Laboratories that run electrophoresis gels and blots need to photograph them at the bench: stained gels glowing under ultraviolet, gels under white light, and chemiluminescent blots so faint that one exposure lasts minutes in full darkness. They need a gel documentation cabinet with a cooled camera, run from a computer over USB.

Samples are wet, slippery and handled in gloves. Nobody's eyes or hands may meet the ultraviolet. Surfaces are rinsed with water and wiped with 70% ethanol, and spilt buffer must not reach live wiring. Rooms are at 10 to 40 °C.

The cabinet must accept what laboratories already stock: 302 nm tubes (T5, 8 W, 16 x 288 mm, G5 pins), 52 mm screw-in camera filters (M52 x 0.75) and C-mount lenses. The user changes between no filter and two filters with the cabinet shut. Mains is 100 to 240 V through an IEC 60320 C14 inlet. Safety follows IEC 61010-1.

The maker is a small instrument builder that assembles by hand. It can fund 250,000 dollars of new tooling at most.

| Target | Limit |
|---|---|
| Yearly volume | 1,000 |
| Bench space, leads fitted | 700 wide, 600 deep, 1,250 mm high |
| Mass, a two-person lift | 36 kg |
| Sample with its tray | 320 x 260 x 20 mm, 1.5 kg |
| UV-lit field | at least 230 x 220 mm |
| Pull to open anything | 35 N |
| UV off after any opening of | 5 mm |
| Tilt without tipping, all open | 10° |
| Warming of the stage, 15 min of UV | 15 K |
| Darkness | no visible fog in 10 min |
| Tube change by the user | one hand tool, 10 min |
| Factory cost without camera and lens | 900 dollars |

## Design

## What the brief turns into

Four cases rule the design: a ten-minute exposure, in which every seam counts; a wet 1.5 kg sample above ultraviolet tubes; a hand that opens something while the UV burns; and a tall cabinet with everything pulled open. Below, x runs right from the middle, y backward and z up from the bench.

## Decisions

**1. The lamps travel with the sample.** A drawer carries the tubes, the window and the gel as one box. With a fixed lamp box, a 320 mm tray would go in through the door at arm's length, and tubes would be changed in there too. The stroke is 300 mm, which brings the stage's back edge from y 262 to -38, just past the bead round the drawer's opening. The price is a cable that rolls in a loop of 44 mm radius, and a tipping load.

**2. The camera stands outside, on top.** Inside, its 30 W cooler would heat a dark box that can have no vents. A mirror would save height that the brief doesn't ask for, and add a surface to keep clean. The sensor sits about 677 mm above the window.

**3. The chamber is one plastic shell.** It has about 1.2 m² of wall. In 1.5 mm steel that weighs about 14 kg; in 5 mm HDPE, 6 kg. Steel would take the 32 kg cabinet to about 40 kg, over the limit. Injection moulding fails on shape: the mouth is 398 mm wide and the chamber over 600, so no solid core comes out. Rotational moulding does it with a cheap tool, in a beige skin over carbon black for darkness.

**4. Tool money goes into the front.** The bezel, door and drawer front carry the bosses, recesses and grips, so they are injection moulded in flame-retardant ABS with 3.5 mm walls. Sixteen screws hold the bezel, ten of them round its light seal.

**5. The large seams close on foam, squeezed about 30%.** Door and drawer press 5 mm foam by 1.5 mm onto a moulded bead. The bezel's rib sinks 2.5 mm into an 8 mm strip. Two 15 N magnets hold the door and two the drawer, so there is no latch to work in wet gloves. Drawer: 30 N less about 5 N of foam is 25 N. Door, at its grip: 30 x 345/355 less 3 N is about 26 N.

**6. Steel carries the drawer.** The ball slides hang in a 3 mm steel cradle, screwed to blind posts in the steel plinth. The posts pass through the plastic floor, so the drawer's stops never load plastic. Rubber rings, 9 mm high and squeezed to 7, seal the posts and hold the housing down. The rear holes are 10 mm on 7.1 mm posts, so the floor can grow front to back.

**7. Six tubes, one flush stage.** Six tubes at 42 mm pitch make a row 226 mm deep. Five at that pitch would make 184, short of the 220 mm field. Ridges folded at 20° in the aluminium lamp pan throw light up between them. The 4 mm UV-pass glass lies flush in a stainless cover; 15 N on a 20 mm patch stresses it by under 2 MPa. The cover's 18 mm skirts shed liquid outside the lamp box.

**8. Two interlock chains.** One switch read by the controller would leave the UV on if a relay welded. Here two relays lie in series, each fed through its own pole of both the door and drawer switches. The plungers sit 5 mm deep in 7 mm bores, where a stud reaches and a finger doesn't. Mains stays in the earthed plinth; the drawer gets 12 V.

**9. Filters swing.** Three seats in a sliding plate, at the same 61 mm pitch, would make it 186 mm long and sweep 308 mm; the chamber is under 280 mm wide there. A carrier pivoted 75 mm from the optical axis reaches all three places in 96°. A sprung ball finds each place: 9.7 N x tan 45.6° x 24/58 = 4.1 N at the finger, about 5.5 N with friction.

**10. The camera hangs on an upright bracket.** About 25 N acts 55 mm from the middle of a 64 x 10 mm aluminium bar, which gives under 2 MPa. Slots let the lens sink into a foam ring.

**11. A closed silicone keypad.** Thirteen keys press steel snap domes on a board. There is no gap round any key, and lamps shine through the skin.

**12. Ballast at the back.** A steel bar of 305 x 40 x 12 mm weighs 1.15 kg and adds 11.2 N x 0.334 m = 3.7 N·m against tipping forward. The rear feet leave 312 mm between them; a bar of 320 would bite 4 mm into each as the chassis slides in.

## Making it, 1,000 a year

- **Plinth, bench brackets, chassis, cradle, tray, pan, stage:** laser and brake; bends at a radius of one thickness, with reliefs at the corners.
- **Housing:** rotational moulding, then routed openings; an even wall and no solid lugs, so the two lugs are milled and screwed on.
- **Front mouldings:** draft of 0.5 to 3° and cored bosses.
- **Top plate, bracket, camera foot:** milled aluminium; the camera shell is sawn from an extrusion.
- **Bush and filter shaft:** turned.
- **Door, drawer, hatch and lens seals:** cut on a steel-rule die.
- **Keypad, domes:** moulded silicone; blanked and crowned strip.
- **Bought:** sensor, lens, window glass, camera pane, filter, tubes, holders, white lamp bars for the cheeks, ballasts, slides, hinges, switches, magnets, supply, inlet, glands, fasteners.

## Order of assembly

1. Press nuts and posts into the plinth; fit the feet.
2. Set the housing over the posts, seal the floor, screw down the cradle with its slides.
3. Fit the top plate with lever and bracket; add the filter carrier from inside.
4. Build the bezel with keypad and door on the bench; screw it on and draw the housing onto its seal from inside.
5. Build the drawer and screw it to the runners.
6. Seal the pane into the top plate from above. Screw the lens into the camera, lower it into its foam, tighten.
7. Plug the leads into the half-inserted chassis, push it home, fit two screws; screw on the bench brackets.
8. Test earth, insulation, interlocks, evenness and darkness.

## Check against the brief

- **Volume:** the processes suit 1,000 a year.
- **Bench space:** met. 618 mm wide at the back, about 504 deep over the camera leads and 1,106 high over the top lead. The mains connector has 141 mm behind the panel.
- **Mass:** met, 32 kg.
- **Sample:** met. The stage is 361 x 294 mm, with nearly 25 mm under the bezel.
- **Field:** met for size, 260 x 250 mm; evenness to be tested.
- **Pull:** 25 N drawer, 26 N door by working; to be tested.
- **UV off:** met for door and drawer. The studs leave the switches after 2.5 mm (door) and 3 mm (drawer). Taking the camera off needs a spanner and isn't interlocked, so the target is missed there. The 50 mm aperture would then stand open over burning tubes; a clear pane that stops UV, 53 mm across and 3 thick, is sealed with silicone onto a ledge in it to keep rays in and hands out. A push of 50 N on a 20 mm patch stresses the glass by under 6 MPa. The UV that passes the pane and the light it costs a faint blot are to be tested. The miss stays open: a third two-pole switch, pressed by the camera, has to join both chains.
- **Tilt:** estimated at 12° without a sample; to be tested. A 1.5 kg sample uses most of that margin; if the test falls short, the counterweight has to grow.
- **Warming:** estimated at 10 K, with the controller ending UV at 15 minutes; to be tested. A cut-out on the lamp pan opens at 55 °C. In a 40 °C room that leaves the pan 15 K, so its own warming has to be worked out and the cut-out chosen to suit.
- **Spills and wiping:** skirts, bedded window, blind posts and floor gland keep buffer from the wiring, which behind the ballasts carries far more than 12 V; to be tested. Ethanol can craze ABS round its screws: the grade has to be chosen by a wipe test under load.
- **Darkness:** to be tested. The bezel's beige ABS lacks the housing's black layer and needs an opaque black coat inside first.
- **Tube change:** four screws and one hex key; time to be tested.
- **Cost and tooling:** not costed. The rotationally moulded shell, folded steel and bought slides serve them. Parts and moulds have to be priced before release.
- **Stocked parts and standards:** tubes, filters and C14 inlet fit by their standard sizes. C-mount lenses: missed in part. Any of them screws in, but only one whose front rim lies about 98 mm below the mount, give or take 3 mm, closes on the foam. An opaque telescopic sleeve from camera foot to top plate must take over that seal, and a longer slot in the bracket must let every lens sit low, as a short one high above the 52 mm filter loses the field's corners. Both have to be worked out for the shortest and the longest lens, with a dark way out for the lens lead; a higher camera costs tilt margin. IEC 61010-1 to be tested.

Weak spots:

- About 65 N down on the front of the open drawer tips the cabinet when it stands loose, so the drawer is no arm rest. Two 3 mm steel brackets, on the plinth's side walls near the back so that the chassis still slides out, tie it to the bench, which has to be drilled. Two M6 bolts, 60 mm long, come in the box with their washers and nuts; they drop in under the housing and are tightened from below. A person leaning with 500 N pulls on the brackets with (500 - 65) N x 0.39 m / 0.28 m = 606 N. That is 303 N each, and about 70 MPa in the bracket's foot.
- The slides miss that need. Drawn out, they overlap by 50 mm, and the same lean puts 500 N x 0.404 m / 0.05 m = 4 kN on the front ends of the pair. Heavier slides or a longer overlap have to be worked out, with the cradle that holds them.

To the buyer: the model that follows still lacks the lens sleeve with its longer bracket slot, the camera's interlock switch, the bezel's black coat, and slides fit for a person's lean. We can't release the cabinet without all four.

design.py (build123d, millimetres) builds the pieces and their assembly, and ends with product, the parts list, where each made piece names the folder of its shop programs. Its other words: bodies: what moves as one, the first standing still; joins: how the copies of a body hold; joints: a tree, each at 0 in the pose drawn; holds_by: the pair that keeps a setting, or hand, or load; stops: copies that meet at the end of a range; followers: pushed along until they touch; springs: their two ends; cables: drawn only; order: each copy with the way it comes from, and how far; show: about six seconds of the product at work; limbs: a latch, tab or flap that bends as part of its piece; carries: the load of its use; yearly: how many are made in a year; spec: the ratings, loads, sizes and flows of such a product. Part 1 of 3:

FILE: design.py
"""Gel documentation cabinet: dark housing, door, UV drawer and cooled camera."""
import math
from functools import cache

from build123d import *


LOW = (Align.CENTER, Align.CENTER, Align.MIN)
HIGH = (Align.CENTER, Align.CENTER, Align.MAX)
UP, DOWN, FRONT, BACK, RIGHT = (0, 0, 1), (0, 0, -1), (0, -1, 0), (0, 1, 0), (1, 0, 0)


def pairs(x, *others):
    """Places on both sides of the middle."""
    return [(side * x, other) for other in others for side in (-1, 1)]


SHEET, BASE, HEAVY, FOAM, SQUEEZE = 1.5, 2, 3, 5, 1.5  # sheet, bent at a radius of one thickness; plinth and chassis; cradle; seals of door, drawer and top plate
M3, M4, M5, PILOT = 3.4, 4.5, 5.5, 3.4  # clearance holes; pilot of a 4.2 tapping screw
WASHER, ACCESS = 0.8, 9  # M4 washers; a hole that passes an M4 head
CLINCH = {3: 4.2, 4: 5.4, 6: 8.7}  # holes of clinch nuts and standoffs
INSERT = {4: 7, 5: 8}  # holes of flanged inserts
AXIS_Y = 95  # the optical axis

# Plinth: closed on top; the electrics slide in from the back on a chassis
FOOT_D, FOOT_H, PLINTH_X, PLINTH_TOP, PLINTH_LIP, BACK_Y = 50, 22, 206, 75, 40, 360
CHASSIS_X, CHASSIS_Z, CHASSIS_FRONT, BAY_TOP, PANEL_X, PANEL_TOP = 172, FOOT_H + BASE, 6, 65, 200, 71
CHASSIS_FLOOR, PANEL_Y, PANEL_SCREWS = CHASSIS_Z + BASE, BACK_Y + BASE, pairs(189, 48)
FEET = pairs(PLINTH_X - FOOT_D / 2, FOOT_D / 2, BACK_Y - FOOT_D / 2)
SUPPLY, SUPPLY_AT, SUPPLY_PITCH = (97, 159, 30), (-105, 190), 78
INLET_AT, INLET_HOLE, INLET_PITCH = (-110, 48), (47.5, 28), 60  # IEC 60320 C14
GLANDS, GLAND_HOLE = [(-52, 48), (-24, 48)], 12.2
EARTHS = [(x, 300) for x in (-90, -60, -30)]  # studs for the inlet, the supply and the drawer
WEIGHT, WEIGHT_Y, WEIGHT_TAP = (305, 40, 12), 336, 5  # a bar under the back, between the rear feet, balances the open drawer and door
WEIGHT_SCREWS = pairs(60, WEIGHT_Y)
TIE, TIE_Y, TIE_SCREW_Y, TIE_Z, TIE_BOLT = (60, 34, 1, 64), 280, (262, 298), 50, (20, 6.6)  # bench brackets: width, reach, gap under the foot, top; the bolt's place and hole
BOARD, BOARD_AT, BOARD_Z = (160, 100, 1.6), (80, 304), CHASSIS_Z + 10
BOARD_HOLES = pairs(75, -45, 45)
PLUGS = {"supply": (-62, -41), "ballasts": (-40, -41), "interlock": (-12, -43), "epi": (6, -43), "white": (21, -43), "keypad": (42, -42), "camera": (-73, 8), "lens": (-73, 26), "usb": (55, 38)}

# Housing: corners (x, z, radius) of the right half at the front, and the flare in degrees of the side that follows each
SHELL, TOP_Z, EDGE_R = 5, 771, 9
HOUSING = ((220, PLINTH_TOP, 16, 1.7), (272, 323, 3, 1.7), (286, 331, 11, 1.7), (299, 420, 160, 4), (210, 623, 11, 5.5), (194, 629, 3, 5), (128, TOP_Z, 16, 0))
KNEE_Z, KNEE_R, RIDGE_Y = 600, 80, 212  # the back leans forward from the knee to the top
LEAN = ((BACK_Y, 0), (BACK_Y, KNEE_Z), (2 * RIDGE_Y - BACK_Y, 2 * TOP_Z - KNEE_Z))
CHANNEL_R, CHANNEL_DEEP = 24, 12
FLOOR_Z = PLINTH_TOP + SHELL
COLLAR = ((208, 145, 16), (208, 545, 16), (178, 645, 16))  # the bezel's light seal on the housing
GASKET, GASKET_GROOVE, MOUTH_IN = (10, 8), (9.5, 2), 9  # a foam strip is pushed into a routed groove
GROMMET_D, FRONT_GROMMET = 20, (240, 350)
FLOOR_GLAND, FLOOR_GLAND_D = (70, 215), 25  # the one way down into the plinth, sealed and raised off the floor
FLOOR_LEADS = {0: 5, 60: 3, 110: 3, 160: 2, 205: 3, 255: 3, 305: 4}  # angle in the gland: diameter
LUG_X, LUG_Z, LUG_R, LUG_LONG, LUG_SINK = 116, 783, 9, 20, (10, 4)
LUG_SLOT, LUG_SET = 5, 3  # slotted for the scatter of the housing's height
LUG_SCREW_Y, LUG_PILOT, LUG_PILOT_D = 20, 8.5, 2.8
HATCH, HATCH_X, HATCH_GROOVE = (122, 64), 29, (1, 8)  # under the top plate, with a seal round it
EPI_AT, EPI_TILT, EPI_PITCH, EPI_LONG = (250, 440), 45, 32, 200

# Front mouldings
WALL, DRAFT, SEAM_DRAFT, GAP = 3.5, 2.5, 1, 2.5
RIM_Y, JAMB_Y, POCKET_Y = 12, -32, -7  # the bezel's rim, and the floors behind door and drawer front
SPIRE_RIM = ((RIM_Y, 800), (-20, 980))  # (y, z): the rim leans forward along the spire
BOW_X = 320  # rows of a bowed face: z, y in the middle, y at BOW_X
FACE_BOW = ((40, -20, 4), (150, -56, -24), (260, -73, -31), (400, -79, -31), (520, -72, -26), (630, -58, -17), (750, -38, -2), (880, -23, 8), (980, -14, 14))
SPINE_BOW = ((150, -74, -20), (260, -90, -36), (400, -97, -43), (630, -80, -26), (800, -57, -3), (980, -40, 14))
FIELDS = {"face": (FACE_BOW, 0, 11), "cheek": (FACE_BOW, 5, 7), "pad": (FACE_BOW, 9, 9), "spine": (SPINE_BOW, 0, 8), "grip": (FACE_BOW, 23, 9)}  # bow, lift, edge radius
GRIP = ((138, 332, 28), (191, 332, 14), (192, 482, 14), (138, 476, 28))
DOOR_TOP, DRAWER_BOTTOM, SEAM_Z, SEAM_R, DROOP_X = 626, 108, 260, 12000, 190
DOOR_Y, DRAWER_Y = JAMB_Y - 3, POCKET_Y - 2  # their rear edges
DISH_X, DISH_Y = 90, -55  # the face is dished behind the drawer's grip
DOORWAY, DRAWER_WAY = (10, 446, 290, 294), (0, 203, 388, 84)  # middle x, z, width, height
BEAD, BEAD_OUT, BEAD_H = 2, 3, 2.5  # a bead round each opening sinks into foam
PLATE_Y = JAMB_Y - BEAD_H - FOAM + SQUEEZE  # back of door liner and drawer plate
BOSS_D, RIB = 8.4, 2.2
BEZEL_SCREWS = pairs(228, 215) + pairs(150, 125)
COLLAR_SCREWS = pairs(222, 305, 400, 495) + pairs(207, 588) + pairs(115, 660)  # from inside, they draw the housing onto the collar's seal
COLLAR_BOSS, COLLAR_PILOT, COLLAR_HOLE, COLLAR_WASHER = 10, 4.7, 9, (18, 6.4, 0, 1.6)

# Door
HINGE_AT, HINGE_Z, HINGE_LONG, KNUCKLE, LEAF, LEAF_X, DOOR_SWING = (-170, -56), (350, 492), 120, 7, 2, 22, 100
HINGE_HOLE_X, FIXED_PITCH, MOVING_PITCH, LIP_Y = 13, 100, 56, -61
HINGE_BOLTS = [(HINGE_AT[0] + HINGE_HOLE_X, z + side * FIXED_PITCH / 2) for z in HINGE_Z for side in (-1, 1)]
HINGE_SCREWS = [(HINGE_AT[0] + HINGE_HOLE_X, z + side * MOVING_PITCH / 2) for z in HINGE_Z for side in (-1, 1)]
WEB, JAMB_WEBS = 1.6, (288, 312, 388, 421, 454, 530, 554)  # webs carry a push against the hinges' stop
LINER_SCREWS = [(172, 304), (172, 518), *pairs(95, 279, 612)]
DOOR_MAGNETS, DOOR_SWITCH = [(175, 325), (175, 495)], (175, 420)
MAGNET_D, MAGNET_H, STUD = 16, 6, 12
SWITCH_BUSH, SWITCH_BORE, SWITCH_FREE, SWITCH_STROKE = 6.5, 7, 1.5, 4.5  # the plunger lies deep in its bush, where only a stud reaches it

# Keypad, in its own plane: corners (u, v, radius); keys (u, v, width, height, radius)
KEY_PLACE = Pos(200, -62.5, 335) * Rot(90, 0, 0) * Rot(0, 11.5, 0) * Rot(-2.9, 0, 0)
KEYPAD = ((-1.5, 0, 3), (59, 0, 3), (73, 85, 60), (11, 255, 3), (-16.5, 253, 3), (0.5, 165, 300))
LIGHT_KEYS = [(23 - 2.2 * k, 116 + 19.5 * k, 36 - 2.2 * k, 14, 4) for k in range(5)]
LENS_KEYS = [(u, v, 17, 12, 5.5) for v in (26, 43.5, 62.5, 81.5) for u in (14, 34.5)]
KEYS = LENS_KEYS + LIGHT_KEYS
LEDS = [(-4, 240), (-2, 226), *[(u - w / 2 + 4, v) for u, v, w, *_ in LIGHT_KEYS], (8.5, 26), (40, 26)]
KEY_BOARD, MAT, KEY_RISE, LED_D, LED_RISE = 1.0, 3, 0.8, 2, 0.3
MAT_ROOM, PIP_Z, KEY_PIP, KEY_TILT = 2.2, 0.45, (2, 5), 4.5  # a pip under each key, across its tip and its root
DOME_D, DOME_RISE, DOME_SHEET, DOME_TAPE = 8, 0.25, 0.06, (6, 13, 0.05)  # a snap dome under each pip, and the tape across it
DOME_R = (DOME_D**2 / 4 + DOME_RISE**2) / (2 * DOME_RISE)
KEY_PLUG, KEY_PLUG_ROOM, KEY_CHIPS = (44, 11), (16, 12), ((24, 10), (28, 98))
MAT_POCKETS = [(*KEY_CHIPS[0], 30, 10), (*KEY_CHIPS[1], 20, 10), (-2, 231, 10, 25)]  # over the chips and the two status lamps

# Drawer
TRAY_X, TRAY_FRONT, TRAY_BACK, TRAY_Z, STAGE_Z = 178.5, PLATE_Y + 8, 260, 166, 220  # pulled out, the whole stage is clear of the bezel
TRAY_FLOOR = TRAY_Z + SHEET
SKIRT, SKIRT_GAP = 18, 0.6  # the cover laps the tray all round
FIELD, FIELD_Y, GLASS, GLASS_LAP, BED, JOINT = (260, 250), 108, 4, 5, 0.5, 1
WINDOW_Z = STAGE_Z - GLASS  # flush with the stage
LEDGE_Z, LEDGE_X, RIM = WINDOW_Z - BED - SHEET, 144, 6
FRONT_SCREWS = pairs(120, 181, 197)
COVER_SCREW_Y, COVER_SCREW_Z = (20, 210), STAGE_Z - 12
TUBE_D, TUBE_LONG, TUBE_PITCH, TUBE_HIGH = 16, 288, 42, 16  # T5 with G5 pins
TUBE_Y = [FIELD_Y + (k - 2.5) * TUBE_PITCH for k in range(6)]
PAN, PAN_X, PAN_Z, PAN_WALL, RIDGE_W, RIDGE_SLOPE = 1, 165, TRAY_Z + 6, 30, 22, 20
PAN_END, CUT_OUT = 2.5 * TUBE_PITCH + 17, (154, 193)
HOLDER, HOLDER_HOLE = (10, 18, 24), (7, 6)
HOLDER_X = TUBE_LONG / 2 + 0.5 + HOLDER[0] / 2
PAN_SCREWS = pairs(100, TUBE_Y[1], TUBE_Y[4])
BALLAST, BALLAST_AT, BALLAST_PITCH = (95, 36, 22), [(x, 192) for x in (-124, -27, 70)], 80  # on the back wall, off the floor
TRAY_GLAND, TRAY_EARTH, CLIP_REACH = (132, 182), (160, 249), 11
CLIP_AT, LOOP_Y = (TRAY_GLAND[0] + CLIP_REACH, 135), 298  # the cable's bend rolls half the stroke, from here to the clip
SLIDE, SLIDE_Y, SLIDE_Z, STROKE = (13.1, 350, 35), PLATE_Y + 2, 182, 300  # side space 12.7 to 13.5
SLIDE_OUTER_Y, SLIDE_INNER_Y = (60, 240), (20, 205)
CRADLE_X, CRADLE_Y, CRADLE_TOP, CRADLE_WALL_X = TRAY_X + SLIDE[0], (12, TRAY_BACK + MAGNET_H), 206, 110
CRADLE_SCREWS, POST, POST_SEAL = pairs(178, 40, 240), (7.1, 14), (22, 9)  # blind posts carry the cradle; rubber rings round them seal the floor and hold it down
CRADLE_Z = PLINTH_TOP - BASE + POST[1]
DRAWER_MAGNETS, DRAWER_SWITCH, WHITE_SOCKET = pairs(95, SLIDE_Z), (-40, SLIDE_Z), (-80, 140)

# Top plate and filter, about the optical axis
PLATE, PLATE_R, PLATE_BACK, PLATE_SINK = (212, 166, 12), 22, 7, (14, 5)
PLATE_SCREWS = pairs(70, PLATE_BACK - 65, PLATE_BACK + 65)
PLATE_TOP = TOP_Z + PLATE[2]
APERTURE, SEAT_D, SEAT_DEEP = 50, 76, 4.5
PANE = (53, 3)  # on a ledge in the aperture, it keeps UV in and hands out while the camera is off
PIVOT_X, FILTER_STEP = 75, 48  # three places: open, amber and a spare seat
FILTER_D, FILTER_PITCH, FILTER_RING = 52, 0.75, 55  # M52 x 0.75 camera filters screw in from below
FILTER_SWING = 2 * FILTER_STEP
FILTER_SEATS = [(-PIVOT_X * math.cos(a), PIVOT_X * math.sin(a)) for a in map(math.radians, (FILTER_STEP, FILTER_SWING))]
BUSH_D, BUSH_TIGHT, FLANGE, FLANGE_CHAMFER, ARM = 14, 0.08, (28, 3), 2, 4
SHAFT_D, SHAFT_PLAY, SHAFT_TAP, STUB_D, STUB_FLAT, STUB_LONG = 10, 0.16, 8, 8, 3, ARM - 0.2
CARRIER_TOP, LEVER_Z, DETENT_R = TOP_Z - 10, PLATE_TOP + FLANGE[1] + 0.1, 24  # carrier and detent
BUSH_LONG, SHAFT_LONG = PLATE_TOP - CARRIER_TOP - 0.2, LEVER_Z - CARRIER_TOP
LEVER_ANGLE, LEVER_KNEE, LEVER_TIP = -75, 46, 22
PLUNGER_LONG, PLUNGER_GAP, PLUNGER_TAP, BALL_D, DIMPLE_D = 16, 0.3, 7.5, 3.5, 2.5
SPRING_D, SPRING_WIRE, SPRING_COILS, SPRING_FREE, SPRING_FITTED = 3.3, 0.5, 7, 10.4, 8  # behind the plunger's ball
BALL_Z = CARRIER_TOP + math.sqrt(BALL_D**2 - DIMPLE_D**2) / 2
PLUNGER_Z, SPRING_Z = CARRIER_TOP + PLUNGER_GAP, BALL_Z + math.sqrt(BALL_D**2 - (SPRING_D - 2 * SPRING_WIRE)**2) / 2
PIN_D, PIN_LONG, PIN_TIGHT, PIN_HOLE = 6, 20, 0.03, 8

# Camera
CAMERA_X, CAMERA_Y, FACET, CAMERA_WALL = 54, 50, (27, 44), 3.5
CAMERA_Z, CAMERA_FOOT, CAMERA_HIGH = 880, 8, 164
SHELL_Z, LID_Z = CAMERA_Z + CAMERA_FOOT, CAMERA_Z + CAMERA_FOOT + CAMERA_HIGH
GROOVE, GROOVE_X, VENT_Z, VENT_LONG = 1.5, [30.5 + 3 * k for k in range(6)], (33, 72), 37
CORNER_SCREWS, MODULE_SCREWS, FAN_SCREWS = pairs(50.5, -38.5, 38.5), pairs(30, -30, 30), pairs(25, -25, 25)
PLUG_AT, USB_AT, CORNER_TAP = (0, 38), (19, -38), 8
LOCK_SLOT, LOCK_WALL, LOCK_Z = (7, 3), 3, 3
LOCK_ROOM = (0, CAMERA_Y - LOCK_WALL - 3, 12, 6)  # a lock's bar turns behind the slot
C_MOUNT, C_PITCH, C_FLANGE, TRIPOD = 25.4, 0.794, 17.526, 6.35  # C-mount 1"-32; 1/4-20 camera screws
TRIPOD_Z = (17, 52)
BRACKET, BRACKET_R = (64, 10, 172), 10
BRACKET_SCREW_X, BRACKET_SINK, BRACKET_TAP = 20, 11, 11
BRACKET_Y = -CAMERA_Y - BRACKET[1] / 2


def upright(y):
    """A sketch plane across the product at depth y: (x, z), facing the user."""
    return Plane.XZ.offset(-y)


def place(x, y, z, way=UP):
    """A part at this point with its z axis along way."""
    return Plane((x, y, z), z_dir=way, x_dir=BACK if way[0] else RIGHT).location


def holes(plane, points, d, depth):
    """Round holes that reach depth to both sides of a plane."""
    with BuildPart() as p:
        with Locations(plane), Locations(*points):
            Cylinder(d / 2, 2 * depth)
    return p.part


def rounded(corners, both=False):
    """A polygon from corners (x, y, radius); both: with their mirror images."""
    corners = [*corners, *[(-x, y, r) for x, y, r in corners[::-1] if both]]
    with BuildSketch() as s:
        Polygon(*[c[:2] for c in corners], align=None)
        for x, y, r in corners:
            if r:
                fillet(s.vertices().sort_by_distance((x, y))[0], r)
    return s.sketch.face()


def grown(face, by):
    return offset(face, by, kind=Kind.INTERSECTION, mode=Mode.PRIVATE).face() if by else face


def frame(x, z, width, height, out=0, radius=6):
    """A rounded rectangle, grown by out."""
    return rounded([(x + a * (width / 2 + out), z + b * (height / 2 + out), radius + out) for a, b in ((-1, -1), (1, -1), (1, 1), (-1, 1))])


def prism(face, y, draft, length=115, grow=0):
    """A face, grown all round, set upright at y and drawn forward; a positive draft narrows it."""
    face = grown(face, grow - min(0, length * math.tan(math.radians(draft))))
    solid = Solid.extrude_taper(face if face.normal_at().Z > 0 else -face, (0, 0, length), abs(draft))
    solid = solid if solid.center().Z > 0 else solid.mirror(Plane.XY)
    return upright(y) * (solid if draft > 0 else solid.mirror(Plane.XY.offset(length / 2)))


def folded(points, thickness=SHEET):
    """The section of a bent sheet about its middle line."""
    with BuildSketch() as s:
        with BuildLine():
            FilletPolyline(*points, radius=1.5 * thickness)
        trace(line_width=thickness)
    return s.sketch


# ---- Front mouldings: raised fields on a bowed face


@cache
def outline(name):
    """The outline of a field, or the seam round drawer front or door; (x, z) of the right half, mirrored."""
    with BuildSketch() as s:
        at, radii = [], []
        with BuildLine():
            if name == "face":
                at, radii = [(226, 69), (281, 317), (272, 480), (206, 635), (40, 910)], [16, 30, 30, 60, 16]
                Polyline((0, at[0][1]), *at[:4])
                RadiusArc(at[3], at[4], -1300)
                Line(at[4], (0, at[4][1]))
            elif name == "cheek":
                at, radii = [(294, 316), (307, 420), (217, 635)], [11, 170, 11]
                TangentArc((0, 338), at[0], tangent=(1, 0))
                Polyline(*at, (0, at[2][1]))
            elif name == "pad":
                at, radii, waist = [(58, 210), (66, 150), (181, 150), (103, 754)], [6, 24, 28, 14], (194, 440)
                Polyline((0, at[0][1]), *at[:3])
                TangentArc(waist, at[2], tangent=(0, -1))
                TangentArc(waist, at[3], tangent=(0, 1))
                Line(at[3], (0, at[3][1]))
            elif name == "spine":
                at, radii, waist = [(71, 186), (39, 964)], [15, 15], (84, 490)
                TangentArc((0, 194), at[0], tangent=(1, 0))
                TangentArc(waist, at[0], tangent=(0, -1))
                TangentArc(waist, at[1], tangent=(0, 1))
                Line(at[1], (0, at[1][1]))
            elif name == "drawer":
                arch = JernArc((0, SEAM_Z), (1, 0), SEAM_R, -math.degrees(DROOP_X / SEAM_R))
                droop = TangentArc(arch @ 1, (285, 225), tangent=arch % 1)
                Polyline(droop @ 1, (285, DRAWER_BOTTOM), (0, DRAWER_BOTTOM))
            else:
                arch = JernArc((0, SEAM_Z + GAP), (1, 0), SEAM_R + GAP, -4)
                Polyline(arch @ 1, ((arch @ 1).X, DOOR_TOP), (0, DOOR_TOP))
            mirror(about=Plane.YZ)
        make_face()
        for (x, z), r in zip(at, radii):
            fillet([v for v in s.vertices() if math.hypot(abs(v.X) - x, v.Y - z) < 0.01], r)
    return s.sketch.face()


@cache
def bow(rows, lift):
    """All that lies behind a bowed face, moved forward by lift."""
    with BuildPart() as p:
        for z, middle, side in rows:
            with BuildSketch(Plane.XY.offset(z)):
                with BuildLine():
                    arc = Bezier((-BOW_X, side - lift), (0, 2 * middle - side - lift), (BOW_X, side - lift))
                    Polyline(arc @ 1, (BOW_X, 60), (-BOW_X, 60), arc @ 0)
                make_face()
        loft()
    return p.part


@cache
def field(name, inset):
    """One raised field with its rounded edge; with an inset, the room behind it."""
    rows, lift, radius = FIELDS[name]
    with BuildPart() as p:
        add(prism(rounded(GRIP) if name == "grip" else outline(name), RIM_Y, DRAFT, grow=-inset))
        add(bow(rows, lift - inset), mode=Mode.INTERSECT)
        fillet(p.faces().filter_by(GeomType.BSPLINE).sort_by(SortBy.AREA)[-1].edges(), radius - inset)
    return p.part


@cache
def fields(names, inset):
    with BuildPart() as p:
        add([field(name, inset) for name in names.split()])
    return p.part


@cache
def door_outline():
    """The door at its rear edge."""
    return (grown(outline("pad"), (DOOR_Y - RIM_Y) * math.tan(math.radians(DRAFT))) & outline("door")).face()


def bosses(points, y, d=BOSS_D, pilot=PILOT):
    """Screw bosses from y forward to the wall."""
    with BuildPart() as p:
        with BuildSketch(upright(y)), Locations(*points):
            Circle(d / 2)
        extrude(amount=75, taper=-0.5)
        with BuildSketch(upright(y)), Locations(*points):
            Circle(pilot / 2)
        extrude(amount=75, taper=0.5, mode=Mode.SUBTRACT)
    return p.part


def webs(left, right, levels, y):
    """Level webs from y forward to the wall."""
    return [prism(frame((left + right) / 2, z, right - left, WEB, radius=0.5), y, -0.5, 75) for z in levels]


def drawer_jamb(out):
    """The land round the drawer's way; it runs up into the door's jamb."""
    x, z, width, height = DRAWER_WAY
    return frame(x, z + 60, width, height + 120, 10 + out)


def bezel_body(inset):
    """The front, less the recesses for door, drawer front and keypad."""
    with BuildPart() as pocket:
        add(prism(outline("drawer"), POCKET_Y + inset, -SEAM_DRAFT, grow=GAP + inset))
        add(prism(drawer_jamb(-inset), RIM_Y, SEAM_DRAFT, RIM_Y - JAMB_Y - inset), mode=Mode.SUBTRACT)
    with BuildPart() as keypad:
        for ahead, out in ((0, 1), (20, 2)):
            add(Pos(0, -ahead, 0) * KEY_PLACE * Pos(0, 0, -inset) * grown(rounded(KEYPAD), out + inset / 2))
        loft()
    with BuildPart() as p:
        add(fields("face cheek pad spine", inset))
        add(prism(door_outline(), JAMB_Y + inset, -SEAM_DRAFT, grow=GAP + inset), mode=Mode.SUBTRACT)
        add(pocket.part, mode=Mode.SUBTRACT)
        add(keypad.part, mode=Mode.SUBTRACT)
    return p.part


def collar():
    return rounded(COLLAR, both=True)


def behind_rim():
    """All that lies behind the bezel's rim."""
    with BuildPart() as p:
        with BuildSketch(Plane.YZ):
            Polygon((RIM_Y, 0), (100, 0), (100, 1050), (SPIRE_RIM[1][0], 1050), *SPIRE_RIM[::-1], align=None)
        extrude(amount=400, both=True)
    return p.part


def bezel_forms():
    """The bezel's outside, and the room in it."""
    with BuildPart() as outside:
        add(bezel_body(0))
        with BuildSketch(upright(JAMB_Y)):
            for opening in (DOORWAY, DRAWER_WAY):
                add(frame(*opening, BEAD_OUT + BEAD))
                add(frame(*opening, BEAD_OUT), mode=Mode.SUBTRACT)
        extrude(amount=BEAD_H)
    with BuildPart() as room:
        add(bezel_body(WALL))
        add(prism(collar(), SQUEEZE - FOAM, -0.5, grow=RIB / 2) - prism(collar(), SQUEEZE - FOAM, 0.5, grow=-RIB / 2), mode=Mode.SUBTRACT)
        add(bosses(pairs(LUG_X, LUG_Z), RIM_Y), mode=Mode.SUBTRACT)
        add(bosses(COLLAR_SCREWS, 0, COLLAR_BOSS, COLLAR_PILOT), mode=Mode.SUBTRACT)
        add(webs(-COLLAR[0][0], -140, JAMB_WEBS, -6), mode=Mode.SUBTRACT)
        with BuildSketch(upright(0)), Locations(*BEZEL_SCREWS):
            Circle(4.5)
        extrude(amount=WALL + 1, taper=-DRAFT, mode=Mode.SUBTRACT)
        for opening in (DOORWAY, DRAWER_WAY):
            add(prism(frame(*opening), JAMB_Y + WALL, DRAFT, WALL + 1))
        add(prism(frame(0, PLINTH_TOP - 10, 2 * PLINTH_X + 6, 24, radius=1), RIM_Y, 3, RIM_Y + 1.5))
        add(holes(upright(POCKET_Y), BEZEL_SCREWS, M5, 8))
        add([holes(upright(JAMB_Y), points, d, WALL + 1) for points, d in ((HINGE_BOLTS, M4), (DOOR_MAGNETS, M3), ([DOOR_SWITCH], 10.2))])
        slot = (KEY_PLACE * Pos(*KEY_PLUG)).position
        add(prism(frame(slot.X, slot.Z, *KEY_PLUG_ROOM, radius=2), slot.Y + 9, DRAFT, 14))
    return outside.part, room.part


def make_bezel():
    outside, room = bezel_forms()
    with BuildPart() as p:
        add(outside)
        add([room, behind_rim()], mode=Mode.SUBTRACT)
    return p.part


def door_forms():
    """The door's outside, and the room in it."""
    with BuildPart() as outside:
        add(fields("pad spine grip", 0))
        add(prism(outline("door"), DOOR_Y, SEAM_DRAFT), mode=Mode.INTERSECT)
    with BuildPart() as room:
        add(fields("pad spine grip", WALL))
        add(prism(outline("door"), DOOR_Y, SEAM_DRAFT, grow=-WALL), mode=Mode.INTERSECT)
        add(bosses(HINGE_SCREWS + LINER_SCREWS, PLATE_Y - SHEET), mode=Mode.SUBTRACT)
        add(webs(HINGE_SCREWS[0][0] + PILOT, 130, [z for _, z in HINGE_SCREWS], PLATE_Y - SHEET), mode=Mode.SUBTRACT)
        # fingers reach behind the grip from the right
        add(prism(frame(195, 407, 30, 110), DOOR_Y, 3, 60) & bow(FACE_BOW, 18))
    return outside.part, room.part


def hinge_notch():
    """The door's left wall is cut back to a lip, to swing past the hinges."""
    return prism(frame(HINGE_AT[0] - 30, 400, 60, 320), DOOR_Y, 3, DOOR_Y - LIP_Y)


def make_door():
    outside, room = door_forms()
    with BuildPart() as p:
        add(outside)
        add([room, hinge_notch()], mode=Mode.SUBTRACT)
    return p.part


def drawer_face(inset):
    """The fields of the drawer front; between the lobes of the pad the face is set back for the fingers."""
    with BuildPart() as p:
        add(field("face", inset))
        add(prism(frame(0, 170, 2 * DISH_X, 90), DISH_Y + inset, 0.5, 30), mode=Mode.SUBTRACT)
        add([field(name, inset) for name in ("pad", "spine")])
    return p.part


def drawer_front_forms():
    """The drawer front's outside, and the room in it."""
    with BuildPart() as outside:
        add(drawer_face(0))
        add(prism(outline("drawer"), DRAWER_Y, SEAM_DRAFT), mode=Mode.INTERSECT)
    with BuildPart() as room:
        add(drawer_face(WALL))
        add(prism(outline("drawer"), DRAWER_Y, SEAM_DRAFT, grow=-WALL), mode=Mode.INTERSECT)
        add(bosses(FRONT_SCREWS, PLATE_Y - SHEET), mode=Mode.SUBTRACT)
        # fingers reach up behind the end of the spine
        add(prism(frame(0, 200, 100, 12, radius=3), DRAWER_Y, 1) & bow(SPINE_BOW, -5))
    return outside.part, room.part


def jamb_notch():
    """The drawer front's top wall steps round the jamb."""
    return prism(drawer_jamb(GAP), DRAWER_Y, 3, DRAWER_Y - DOOR_Y)


def make_drawer_front():
    outside, room = drawer_front_forms()
    with BuildPart() as p:
        add(outside)
        add([room, jamb_notch()], mode=Mode.SUBTRACT)
    return p.part


# ---- Housing and chassis


def before_back(inset, reach, front=0):
    """All that lies an inset before the leaning back, out to reach on both sides."""
    with BuildPart() as p:
        with BuildSketch(Plane.YZ):
            add(grown(rounded([(front, 0, 0), (*LEAN[0], 0), (*LEAN[1], KNEE_R), (*LEAN[2], 0), (front, LEAN[2][1], 0)]), -inset))
        extrude(amount=reach, both=True)
    return p.part


def housing_body(inset):
    """The housing's outside; with an inset, the room in it."""
    with BuildPart() as p:
        with BuildSketch(upright(0)):
            add(grown(rounded([(x, z, 0) for x, z, *_ in HOUSING], both=True), -inset))
        extrude(amount=-BACK_Y)
        for a, b in zip(HOUSING, HOUSING[1:]):
            sides = [p.faces().sort_by_distance((x, 10, z))[0] for x, z in pairs((a[0] + b[0]) / 2 - inset, (a[1] + b[1]) / 2)]
            draft(sides, upright(0), a[3])
        for x, z, radius, _ in HOUSING:
            hollow = radius < SHELL
            ribs = [e for e in p.edges().filter_by(GeomType.LINE) if abs((e @ 0).Y - (e @ 1).Y) > 100]
            ribs = [min(ribs, key=lambda e: e.distance_to((u, 0, v))) for u, v in pairs(x, z)]
            fillet(ribs, radius + inset if hollow else radius - inset)
        add(before_back(inset, BOW_X + 20), mode=Mode.INTERSECT)
        with BuildLine(Plane.YZ) as path:
            FilletPolyline(*LEAN, radius=KNEE_R)
        with BuildSketch(Plane.XY), Locations((0, BACK_Y + CHANNEL_R - CHANNEL_DEEP)):
            Circle(CHANNEL_R + inset)
        sweep(path=path.wire(), mode=Mode.SUBTRACT)
        fillet([e for e in p.edges() if sharp(p.part, e)], EDGE_R - inset)
    return p.part


def sharp(part, edge):
    """Whether the faces at an edge meet at an angle."""
    normals = [f.normal_at(edge @ 0.5) for f in part.faces() if edge in f.edges()]
    return normals[0].get_angle(normals[-1]) > 5


def epi_place(side):
    return Pos(side * EPI_AT[0], SHELL, EPI_AT[1]) * Rot(0, side * EPI_TILT, 0)


EPI_SCREWS = [((at := (epi_place(side) * Pos(end * EPI_PITCH / 2, 0, 0)).position).X, at.Z) for side in (-1, 1) for end in (-1, 1)]
FRONT_HOLES = ((BEZEL_SCREWS, INSERT[4]), (COLLAR_SCREWS, COLLAR_HOLE), (EPI_SCREWS, M4), ([FRONT_GROMMET], GROMMET_D))
TOP_HOLES = (([(x, AXIS_Y + y) for x, y in PLATE_SCREWS], INSERT[5]), (pairs(LUG_X, LUG_SCREW_Y), M4))
FLOOR_HOLES = ((CRADLE_SCREWS[:2], 7.5), (CRADLE_SCREWS[2:], 10), ([FLOOR_GLAND], FLOOR_GLAND_D))  # the front posts locate the housing, the rear ones let it grow


def hatch(out=0):
    """The hatch about the optical axis, grown by out."""
    return frame(HATCH_X, 0, *HATCH, out, radius=24)


def make_housing():
    with BuildPart() as p:
        add(housing_body(0))
        add(housing_body(SHELL), mode=Mode.SUBTRACT)
        with BuildSketch(upright(0)):
            add(grown(collar(), -MOUTH_IN))
        extrude(amount=-SHELL, mode=Mode.SUBTRACT)
        with BuildSketch(upright(0)):
            add(grown(collar(), GASKET_GROOVE[0] / 2))
            add(grown(collar(), -GASKET_GROOVE[0] / 2), mode=Mode.SUBTRACT)
        extrude(amount=-GASKET_GROOVE[1], mode=Mode.SUBTRACT)
        with BuildSketch(Plane.XY.offset(TOP_Z)), Locations((0, AXIS_Y)):
            add(hatch())
        extrude(amount=-SHELL, mode=Mode.SUBTRACT)
        for plane, rows in ((upright(0), FRONT_HOLES), (Plane.XY.offset(TOP_Z), TOP_HOLES), (Plane.XY.offset(PLINTH_TOP), FLOOR_HOLES)):
            add([holes(plane, points, d, SHELL + 0.5) for points, d in rows], mode=Mode.SUBTRACT)
    return p.part


def make_lug():
    """Screwed on, as a rotational moulding gives no solid lug"""
    with BuildPart() as p:
        with BuildSketch(Plane.XZ):
            Circle(LUG_R)
            Rectangle(2 * LUG_R, LUG_Z - TOP_Z, align=(Align.CENTER, Align.MAX))
        extrude(amount=-LUG_LONG)
        for wide, long, deep in ((LUG_SINK[0], LUG_SET, LUG_SINK[1]), (LUG_SLOT, LUG_SET + 1, LUG_LONG)):
            with BuildSketch(upright(LUG_LONG)):
                SlotCenterToCenter(long, wide, rotation=90)
            extrude(amount=deep, mode=Mode.SUBTRACT)
        with Locations(place(0, LUG_SCREW_Y - RIM_Y, TOP_Z - LUG_Z, DOWN)):
            Hole(LUG_PILOT_D / 2, LUG_PILOT)
    return p.part


def open_box(thickness, x, front, back, bottom, side_top, end_top, lip=0):
    """A folded box with relieved corners; with a lip, its end walls cover the edges of its sides."""
    mid, relief = thickness / 2, 2 * thickness + 1
    half = [(x - mid, bottom + mid), *([(x - mid, side_top - mid), (x - lip, side_top - mid)] if lip else [(x - mid, side_top)])]
    with BuildPart() as p:
        with BuildSketch(upright(front + relief)):
            add(folded([(-u, v) for u, v in half[::-1]] + half, thickness))
        extrude(amount=front - back + 2 * relief)
        with BuildSketch(Plane.YZ):
            add(folded([(front + mid, end_top), (front + mid, bottom + mid), (back - mid, bottom + mid), (back - mid, end_top)], thickness))
        extrude(amount=x - relief, both=True)
        with Locations((0, front + mid, bottom + relief), (0, back - mid, bottom + relief)):
            Box(2 * x - (0 if lip else relief), thickness, end_top - bottom - relief, align=LOW)
        with Locations(*[(u, v, bottom + relief) for u, v in pairs(x - mid, (front + back) / 2)]):
            Box(thickness, back - front - relief, side_top - bottom - relief * (2 if lip else 1), align=LOW)
    return p.part


def open_lid(thickness, x, front, back, top, edge, lip=0):
    """The same box, open downward."""
    return open_box(thickness, x, front, back, -top, -edge, -edge, lip).mirror(Plane.XY)


def about(centre, points):
    return [(centre[0] + x, centre[1] + y) for x, y in points]


SUPPLY_SCREWS = about(SUPPLY_AT, [(0, -SUPPLY_PITCH / 2), (0, SUPPLY_PITCH / 2)])
INLET_SCREWS = about(INLET_AT, pairs(INLET_PITCH / 2, 0))


def make_plinth():
    top, back = Plane.XY.offset(PLINTH_TOP), upright(BACK_Y)
    with BuildPart() as p:
        add(open_lid(BASE, PLINTH_X, 0, BACK_Y, PLINTH_TOP, FOOT_H, PLINTH_LIP))
        with BuildSketch(back):  # the chassis' way
            add(frame(0, FOOT_H, 2 * CHASSIS_X + 4, 2 * (BAY_TOP - FOOT_H), radius=2))
        extrude(amount=BASE, mode=Mode.SUBTRACT)
        add(holes(Plane.YZ, [(y, TIE_Z) for y in TIE_SCREW_Y], CLINCH[4], PLINTH_X), mode=Mode.SUBTRACT)
        for plane, points, d in ((Plane.XY.offset(FOOT_H), FEET, CLINCH[6]), (top, CRADLE_SCREWS, POST[0]), (top, [FLOOR_GLAND], FLOOR_GLAND_D + 1), (back, PANEL_SCREWS, CLINCH[4])):
            add(holes(plane, points, d, BASE), mode=Mode.SUBTRACT)
    return p.part


def make_chassis():
    """Floor and back panel of the electrics; it slides on the plinth's lips"""
    mid, floor, back = BASE / 2, Plane.XY.offset(CHASSIS_Z), upright(PANEL_Y)
    with BuildPart() as p:
        with BuildSketch(Plane.YZ):
            add(folded([(CHASSIS_FRONT, CHASSIS_Z + mid), (BACK_Y + mid, CHASSIS_Z + mid), (BACK_Y + mid, PANEL_TOP)], BASE))
        extrude(amount=CHASSIS_X, both=True)
        with BuildSketch(back):
            add(rounded([(PANEL_X, CHASSIS_FLOOR + 2 * BASE, 3), (PANEL_X, PANEL_TOP, 3)], both=True))
        extrude(amount=BASE)
        for plane, points, d in ((floor, SUPPLY_SCREWS, M3), (floor, about(BOARD_AT, BOARD_HOLES), CLINCH[3]), (floor, EARTHS, 4), (floor, WEIGHT_SCREWS, M5),
                                 (back, GLANDS, GLAND_HOLE), (back, INLET_SCREWS, CLINCH[3]), (back, PANEL_SCREWS, M5)):
            add(holes(plane, points, d, BASE), mode=Mode.SUBTRACT)
        with BuildSketch(floor), Locations((SUPPLY_AT[0] + 20, 70)), GridLocations(12, 0, 11, 1):  # air inlets, clear of what could burn
            SlotOverall(50, 4, rotation=90)
        extrude(amount=BASE, mode=Mode.SUBTRACT)
        with BuildSketch(back):  # mains inlet, USB socket and air outlets
            with Locations(INLET_AT):
                RectangleRounded(*INLET_HOLE, 1)
            with Locations((BOARD_AT[0] + PLUGS["usb"][0], BOARD_Z + 8)):
                RectangleRounded(18, 16, 1)
            with Locations((55, 48)), GridLocations(10, 0, 10, 1):
                SlotOverall(26, 4, rotation=90)
        extrude(amount=BASE, mode=Mode.SUBTRACT)
    return p.part


def make_bench_bracket():
    """Ties the plinth to the bench; even about its middle, so that one piece serves both sides."""
    mid, (wide, reach, low, high) = HEAVY / 2, TIE
    with BuildPart() as p:
        with BuildSketch(Plane.XZ):
            add(folded([(mid, high), (mid, low + mid), (reach, low + mid)], HEAVY))
        extrude(amount=wide / 2, both=True)
        add(holes(Plane.YZ, [(y - TIE_Y, TIE_Z) for y in TIE_SCREW_Y], M4, HEAVY + 1), mode=Mode.SUBTRACT)
        add(holes(Plane.XY, [(TIE_BOLT[0], 0)], TIE_BOLT[1], low + HEAVY + 1), mode=Mode.SUBTRACT)
    return p.part


def make_weight():
    with BuildPart() as p:
        Box(*WEIGHT, align=HIGH)
        with Locations(*about((0, -WEIGHT_Y), WEIGHT_SCREWS)):
            Hole(WEIGHT_TAP / 2)
    return p.part


def make_cradle():
    """Carries the slides; its back wall carries the drawer's magnets and switch, and the drawer's cable rolls past its end"""
    mid, (front, back), floor = HEAVY / 2, CRADLE_Y, Plane.XY.offset(CRADLE_Z)
    half = [(CRADLE_X + mid, CRADLE_Z + mid), (CRADLE_X + mid, CRADLE_TOP)]
    with BuildPart() as p:
        with BuildSketch(upright(front)):
            add(folded([(-u, v) for u, v in half[::-1]] + half, HEAVY))
        extrude(amount=front - back + 8)
        with BuildSketch(Plane.YZ):
            add(folded([(back - 20, CRADLE_Z + mid), (back + mid, CRADLE_Z + mid), (back + mid, CRADLE_TOP)], HEAVY))
        extrude(amount=CRADLE_WALL_X, both=True)
        with BuildSketch(Plane.YZ), Locations((180, CRADLE_Z + 42)):  # cable windows
            RectangleRounded(90, 50, 12)
        extrude(amount=CRADLE_X + HEAVY, both=True, mode=Mode.SUBTRACT)
        with BuildSketch(floor):  # the floor is wiped through this one
            add(frame(0, 75, 290, 80, radius=12))
        extrude(amount=HEAVY, mode=Mode.SUBTRACT)
        for plane, points, d in ((floor, CRADLE_SCREWS, M5), (floor, [FLOOR_GLAND], FLOOR_GLAND_D + 17), (floor, [CLIP_AT], 4), (upright(back), DRAWER_MAGNETS, M3),
                                 (upright(back), [DRAWER_SWITCH], 10.2), (upright(back), [WHITE_SOCKET], 8.2), (upright(back), [(DRAWER_SWITCH[0], CRADLE_Z + 40)], 30)):
            add(holes(plane, points, d, HEAVY), mode=Mode.SUBTRACT)
        for ys, d in ((SLIDE_OUTER_Y, CLINCH[4]), (SLIDE_INNER_Y, ACCESS)):
            add(holes(Plane.YZ, [(y, SLIDE_Z) for y in ys], d, CRADLE_X + HEAVY), mode=Mode.SUBTRACT)
    return p.part


def flat(face, thickness, *less):
    """A flat piece from its outline, less faces and (points, diameter)."""
    with BuildPart() as p:
        with BuildSketch():
            add(face)
            for cut in less:
                if isinstance(cut, Face):
                    add(cut, mode=Mode.SUBTRACT)
                else:
                    with Locations(*cut[0]):
                        Circle(cut[1] / 2, mode=Mode.SUBTRACT)
        extrude(amount=thickness)
    return p.part


def disc(d):
    return Face(Wire.make_circle(d / 2))


def make_bezel_gasket():
    """A strip, laid round the mouth."""
    return flat(grown(collar(), GASKET[0] / 2), GASKET[1], grown(collar(), -GASKET[0] / 2))


# ---- Door and keypad


def make_door_liner():
    right_of_hinges = frame(HINGE_AT[0] + KNUCKLE / 2 + 1 + 250, 440, 500, 500)
    return flat((grown(door_outline(), -WALL - 1) & right_of_hinges).face(), SHEET, (HINGE_SCREWS + LINER_SCREWS, M5), ([DOOR_SWITCH], 4))


def make_door_seal():
    return flat(frame(*DOORWAY, 9), FOAM, frame(*DOORWAY, -1))


def make_key_board():
    return flat(rounded(KEYPAD), KEY_BOARD)


def make_keypad():
    """The membrane panel as a closed, translucent mat over snap domes; the lamps shine through its skin"""
    with BuildPart() as p:
        add(flat(rounded(KEYPAD), MAT))
        with BuildSketch(Plane.XY.offset(MAT)):
            add([frame(*key[:4], radius=key[4]) for key in KEYS])
        extrude(amount=KEY_RISE)
        with BuildSketch():
            add([frame(*key[:4], 0.8, key[4]) for key in KEYS] + [frame(*pocket, radius=2) for pocket in MAT_POCKETS])
        extrude(amount=MAT_ROOM, mode=Mode.SUBTRACT)
        with Locations(*[(u, v, PIP_Z) for u, v, *_ in KEYS]):
            Cone(KEY_PIP[0] / 2, KEY_PIP[1] / 2, MAT_ROOM - PIP_Z, align=LOW)
        with Locations(*[(u, v, MAT + KEY_RISE * (k > 1)) for k, (u, v) in enumerate(LEDS)]):
            Cylinder(LED_D / 2, LED_RISE, align=LOW)
    return p.part


def under_dome(lift):
    """All that lies between the board and a dome's hollow face, raised by lift."""
    with BuildPart() as p:
        with BuildSketch(Plane.XZ):
            with Locations((0, DOME_RISE + lift - DOME_R)):
                Circle(DOME_R)
            Rectangle(DOME_D, DOME_D, align=Align.MIN, mode=Mode.INTERSECT)
        revolve()
    return p.part


def make_key_dome():
    """Its rim stands on the board's ring pad; pressed, it snaps through onto the middle pad."""
    with BuildPart() as p:
        Cylinder(DOME_D / 2, DOME_D, align=LOW)
        add(under_dome(DOME_SHEET), mode=Mode.INTERSECT)
        add(under_dome(0), mode=Mode.SUBTRACT)
    return p.part


def make_dome_tape():
    """Stuck over a dome and onto the board at both ends; air leaves by the dome's open sides."""
    with BuildPart() as p:
        Box(*DOME_TAPE[:2], DOME_D, align=LOW)
        add(under_dome(DOME_SHEET + DOME_TAPE[2]), mode=Mode.INTERSECT)
        Box(*DOME_TAPE, align=LOW)
        add(under_dome(DOME_SHEET), mode=Mode.SUBTRACT)
    return p.part


def make_control_board():
    return flat(frame(0, 0, *BOARD[:2], radius=3), BOARD[2], (BOARD_HOLES, 3.2))


# ---- Drawer

BALLAST_SCREWS = [at for centre in BALLAST_AT for at in about(centre, pairs(BALLAST_PITCH / 2, 0))]


def make_drawer_plate():
    return flat(frame(*DRAWER_WAY, 8), SHEET, (FRONT_SCREWS, M5))


def make_drawer_seal():
    return flat(frame(*DRAWER_WAY, 8), FOAM, frame(*DRAWER_WAY, -1))


def make_tray():
    """The window's ledge rests on its end walls."""
    floor, back = Plane.XY.offset(TRAY_Z), upright(TRAY_BACK)
    with BuildPart() as p:
        add(open_box(SHEET, TRAY_X, TRAY_FRONT, TRAY_BACK, TRAY_Z, STAGE_Z - 2 * SHEET - 0.5, LEDGE_Z))
        for plane, points, d, depth in ((floor, PAN_SCREWS, CLINCH[3], 2), (floor, [TRAY_EARTH], 4, 2), (upright(TRAY_FRONT), FRONT_SCREWS, M5, 2),
                                        (back, BALLAST_SCREWS, M3, 2), (back, [TRAY_GLAND], GLAND_HOLE, 2), (back, [DRAWER_SWITCH], 4, 2),
                                        (Plane.YZ, [(y, SLIDE_Z) for y in SLIDE_INNER_Y] + [(y, COVER_SCREW_Z) for y in COVER_SCREW_Y], CLINCH[4], TRAY_X)):
            add(holes(plane, points, d, depth), mode=Mode.SUBTRACT)
    return p.part


def window(out=0):
    """The lit field, grown by out."""
    return frame(0, FIELD_Y, *FIELD, out, 3)


def make_stage_cover():
    out = SKIRT_GAP + SHEET
    with BuildPart() as p:
        add(open_lid(SHEET, TRAY_X + out, TRAY_FRONT - out, TRAY_BACK + out, STAGE_Z, STAGE_Z - SKIRT))
        with BuildSketch(Plane.XY.offset(STAGE_Z)):
            add(window(GLASS_LAP + JOINT))
        extrude(amount=-SHEET, mode=Mode.SUBTRACT)
        add(holes(Plane.YZ, [(y, COVER_SCREW_Z) for y in COVER_SCREW_Y], M5, TRAY_X + out), mode=Mode.SUBTRACT)
    return p.part


def make_window_rim():
    """Welded between cover and ledge, it makes the rebate for the glass."""
    return flat(window(GLASS_LAP + JOINT + RIM), HEAVY, window(GLASS_LAP + JOINT))


def make_window_ledge():
    return flat(frame(0, (TRAY_FRONT + TRAY_BACK) / 2, 2 * LEDGE_X, TRAY_BACK - TRAY_FRONT), SHEET, window())


def make_window():
    return flat(window(GLASS_LAP), GLASS)


def make_window_bed():
    """Under the glass and round its edge, struck off flush."""
    return flat(window(GLASS_LAP + JOINT), BED + GLASS, window()) - Pos(0, 0, BED) * make_window()


def make_lamp_pan():
    """The reflector ridges are folded in the pan itself"""
    rise, z = RIDGE_W / 2 * math.tan(math.radians(RIDGE_SLOPE)), PAN_Z + PAN / 2
    front, back = FIELD_Y - PAN_END, FIELD_Y + PAN_END
    ridges = [(y + TUBE_PITCH / 2 + k * RIDGE_W / 2, z + rise * (k == 0)) for y in TUBE_Y[:-1] for k in (-1, 0, 1)]
    with BuildPart() as p:
        with BuildSketch(Plane.YZ):
            add(folded([(front, z + PAN_WALL), (front, z), *ridges, (back, z), (back, z + PAN_WALL)], PAN))
        extrude(amount=PAN_X, both=True)
        with BuildSketch(Plane.XY.offset(PAN_Z)), Locations(*pairs(HOLDER_X, *TUBE_Y)):
            Rectangle(*HOLDER_HOLE)
        extrude(amount=PAN, mode=Mode.SUBTRACT)
        add([holes(Plane.XY.offset(PAN_Z), PAN_SCREWS, M3, 2), holes(upright(back), [CUT_OUT], M4, 2)], mode=Mode.SUBTRACT)
    return p.part


# ---- Top plate, filter and camera

BRACKET_SCREWS = pairs(BRACKET_SCREW_X, BRACKET_Y)
PLUNGER_AT, PIN_AT = (PIVOT_X, DETENT_R), (PIVOT_X, -DETENT_R)
DIMPLES = [(DETENT_R * math.sin(a), DETENT_R * math.cos(a)) for a in map(math.radians, (0, FILTER_STEP, FILTER_SWING))]


def make_plate_gasket():
    return flat(hatch(HATCH_GROOVE[1] - 0.5), FOAM, hatch(HATCH_GROOVE[0] + 0.5))

def make_top_plate():
    with BuildPart() as p:
        add(flat(frame(0, PLATE_BACK, *PLATE[:2], radius=PLATE_R), PLATE[2], ([(PIVOT_X, 0)], BUSH_D)))
        chamfer(p.faces().sort_by(Axis.Z)[-1].outer_wire().edges(), 1)
        with Locations(Plane.XY.offset(PLATE[2])):
            CounterBoreHole(APERTURE / 2, SEAT_D / 2, SEAT_DEEP)
            CounterBoreHole(APERTURE / 2, APERTURE / 2 + 2, SEAT_DEEP + PANE[1])
            with Locations(*PLATE_SCREWS):
                CounterBoreHole(M5 / 2, PLATE_SINK[0] / 2, PLATE_SINK[1])
        with Locations(*[place(*at, 0, DOWN) for at in BRACKET_SCREWS]):
            CounterBoreHole(M5 / 2, BRACKET_SINK / 2, PLATE_SINK[1])
        add(flat(hatch(HATCH_GROOVE[1]), FOAM - SQUEEZE, hatch(HATCH_GROOVE[0])), mode=Mode.SUBTRACT)
        for at, d, depth in ((PLUNGER_AT, 6, PLUNGER_TAP), (PLUNGER_AT, 5, PLUNGER_TAP + 2), (PIN_AT, PIN_D - PIN_TIGHT, PIN_HOLE)):
            with Locations(at):
                Cylinder(d / 2, depth, align=LOW, mode=Mode.SUBTRACT)
    return p.part


def make_bush():
    """Pressed into the top plate, and shut in under the lever; z = 0 is the underside of its flange."""
    with BuildPart() as p:
        Cylinder(FLANGE[0] / 2, FLANGE[1], align=LOW)
        chamfer(p.edges().sort_by(Axis.Z)[-1], FLANGE_CHAMFER)
        Cylinder((BUSH_D + BUSH_TIGHT) / 2, BUSH_LONG, align=HIGH)
        chamfer(p.edges().sort_by(Axis.Z)[0], 0.5)
        Hole(SHAFT_D / 2)
    return p.part


def keyed(play):
    """The round with two flats that carrier and lever sit on."""
    return (disc(STUB_D + 2 * play) & frame(0, 0, 2 * (STUB_FLAT + play), 20, radius=1)).face()


def make_filter_shaft():
    with BuildPart() as p:
        Cylinder((SHAFT_D - SHAFT_PLAY) / 2, SHAFT_LONG, align=LOW)
        for z, way in ((0, -1), (SHAFT_LONG, 1)):
            with BuildSketch(Plane.XY.offset(z)):
                add(keyed(0))
            extrude(amount=way * STUB_LONG)
            with Locations((0, 0, z + way * STUB_LONG)):
                Cylinder(4 / 2, 2 * SHAFT_TAP, mode=Mode.SUBTRACT)
                Cylinder(3.3 / 2, 2 * (SHAFT_TAP + 2.5), mode=Mode.SUBTRACT)
    return p.part


def make_filter_carrier():
    """About its pivot, in the open place"""
    with BuildPart() as p:
        with BuildSketch():
            Circle(DETENT_R + 9)
            with PolarLocations(PIVOT_X / 2, 2, 180 - FILTER_SWING, 2 * FILTER_STEP):
                Rectangle(PIVOT_X, 30)
            Polygon((0, 0), *FILTER_SEATS[::-1], align=None)
            with Locations(*FILTER_SEATS):
                Circle(FILTER_RING / 2 + 4.5)
                Circle(FILTER_RING / 2 + 0.1, mode=Mode.SUBTRACT)
            add(keyed(0.1), mode=Mode.SUBTRACT)
            with Locations(*DIMPLES):
                Circle(DIMPLE_D / 2, mode=Mode.SUBTRACT)
            with BuildLine(mode=Mode.PRIVATE):
                stroke = CenterArc((0, 0), DETENT_R, 270 - FILTER_SWING, FILTER_SWING)
            SlotArc(stroke, PIN_D + 0.4, mode=Mode.SUBTRACT)
        extrude(amount=-ARM)
    return p.part


def make_filter_lever():
    """Along +x from its pivot; its tip is bent up."""
    tip = (LEVER_KNEE + LEVER_TIP * math.sqrt(0.5), ARM / 2 + LEVER_TIP * math.sqrt(0.5))
    with BuildPart() as p:
        with BuildSketch(Plane.XZ):
            add(folded([(LEVER_KNEE - 6, ARM / 2), (LEVER_KNEE, ARM / 2), tip], ARM))
        extrude(amount=2.5, both=True)
        with BuildSketch():
            Circle(10)
            Polygon((0, -5.5), (LEVER_KNEE - 6, -2.5), (LEVER_KNEE - 6, 2.5), (0, 5.5), align=None)
            add(Rot(0, 0, -LEVER_ANGLE) * keyed(0.1), mode=Mode.SUBTRACT)
        extrude(amount=ARM)
    return p.part


def make_lens_seal():
    return flat(disc(SEAT_D - 1), FOAM, ([(0, 0)], APERTURE + 4))


def make_camera_bracket():
    """Stands on z = 0; the slots let the lens sink into its seal."""
    width, thick, high = BRACKET
    with BuildPart() as p:
        with BuildSketch(Plane.XZ):
            add(rounded([(width / 2, 0, 0), (width / 2, high, BRACKET_R)], both=True))
            with Locations(*[(0, SHELL_Z + z - PLATE_TOP) for z in TRIPOD_Z]):
                SlotCenterToCenter(6, 6.8, rotation=90, mode=Mode.SUBTRACT)
        extrude(amount=thick / 2, both=True)
        with Locations(*pairs(BRACKET_SCREW_X, 0)):
            Cylinder(5 / 2, BRACKET_TAP, align=LOW, mode=Mode.SUBTRACT)
            Cylinder(4.2 / 2, BRACKET_TAP + 3, align=LOW, mode=Mode.SUBTRACT)
    return p.part


def camera_outline():
    return rounded([(FACET[0], -CAMERA_Y, 0), (CAMERA_X, -FACET[1], 1.5), (CAMERA_X, FACET[1], 1.5), (FACET[0], CAMERA_Y, 0)], both=True)


def facet_y(x):
    return CAMERA_Y - (x - FACET[0]) * (CAMERA_Y - FACET[1]) / (CAMERA_X - FACET[0])


def camera_section():
    """The extrusion: grooved facets, a post in each corner and a pad for the camera screws."""
    post, inner = CORNER_SCREWS[-1][0] - 3, CAMERA_Y - CAMERA_WALL
    quarter = [(CAMERA_X - CAMERA_WALL, 31), (post, 34), (post, facet_y(post) - CAMERA_WALL), (FACET[0], inner)]
    half = [(9, 4.5 - inner), (13, -inner), *[(x, -y) for x, y in quarter[::-1]], *quarter]
    with BuildSketch() as s:
        add(camera_outline())
        add(rounded([(x, y, 0) for x, y in half], both=True), mode=Mode.SUBTRACT)
        with Locations(*[at for x in GROOVE_X for at in pairs(x, -facet_y(x), facet_y(x))]):
            Rectangle(GROOVE, 3, mode=Mode.SUBTRACT)
    return s.sketch.face()


def make_camera_shell():
    with BuildPart() as p:
        extrude(camera_section(), CAMERA_HIGH)
        with BuildSketch(Plane.XZ), Locations(*[at for x in GROOVE_X for at in pairs(x, *VENT_Z)]):
            SlotOverall(VENT_LONG, GROOVE, rotation=90)
        extrude(amount=CAMERA_Y, both=True, mode=Mode.SUBTRACT)
        add(holes(upright(-CAMERA_Y), [(0, z) for z in TRIPOD_Z], TRIPOD, 10), mode=Mode.SUBTRACT)
        for z in (0, CAMERA_HIGH):
            add([holes(Plane.XY.offset(z), CORNER_SCREWS, d, depth) for d, depth in ((3, CORNER_TAP), (2.5, CORNER_TAP + 2))], mode=Mode.SUBTRACT)
    return p.part


def make_camera_foot():
    with BuildPart() as p:
        add(flat(camera_outline(), CAMERA_FOOT, frame(*LOCK_ROOM, radius=2.5), ([(0, 0)], C_MOUNT), (CORNER_SCREWS + MODULE_SCREWS, M3)))
        with BuildSketch(upright(CAMERA_Y)), Locations((0, LOCK_Z)):
            SlotOverall(*LOCK_SLOT)
        extrude(amount=LOCK_WALL + 1, mode=Mode.SUBTRACT)
    return p.part


def make_camera_lid():
    with BuildPart() as p:
        add(flat(camera_outline(), SHEET, (CORNER_SCREWS, M3), (FAN_SCREWS, M4), ([PLUG_AT, USB_AT], 10.2)))
        with BuildSketch(), GridLocations(0, 6, 1, 7):  # fan outlet
            SlotOverall(42, 3)
        extrude(amount=SHEET, mode=Mode.SUBTRACT)
    return p.part
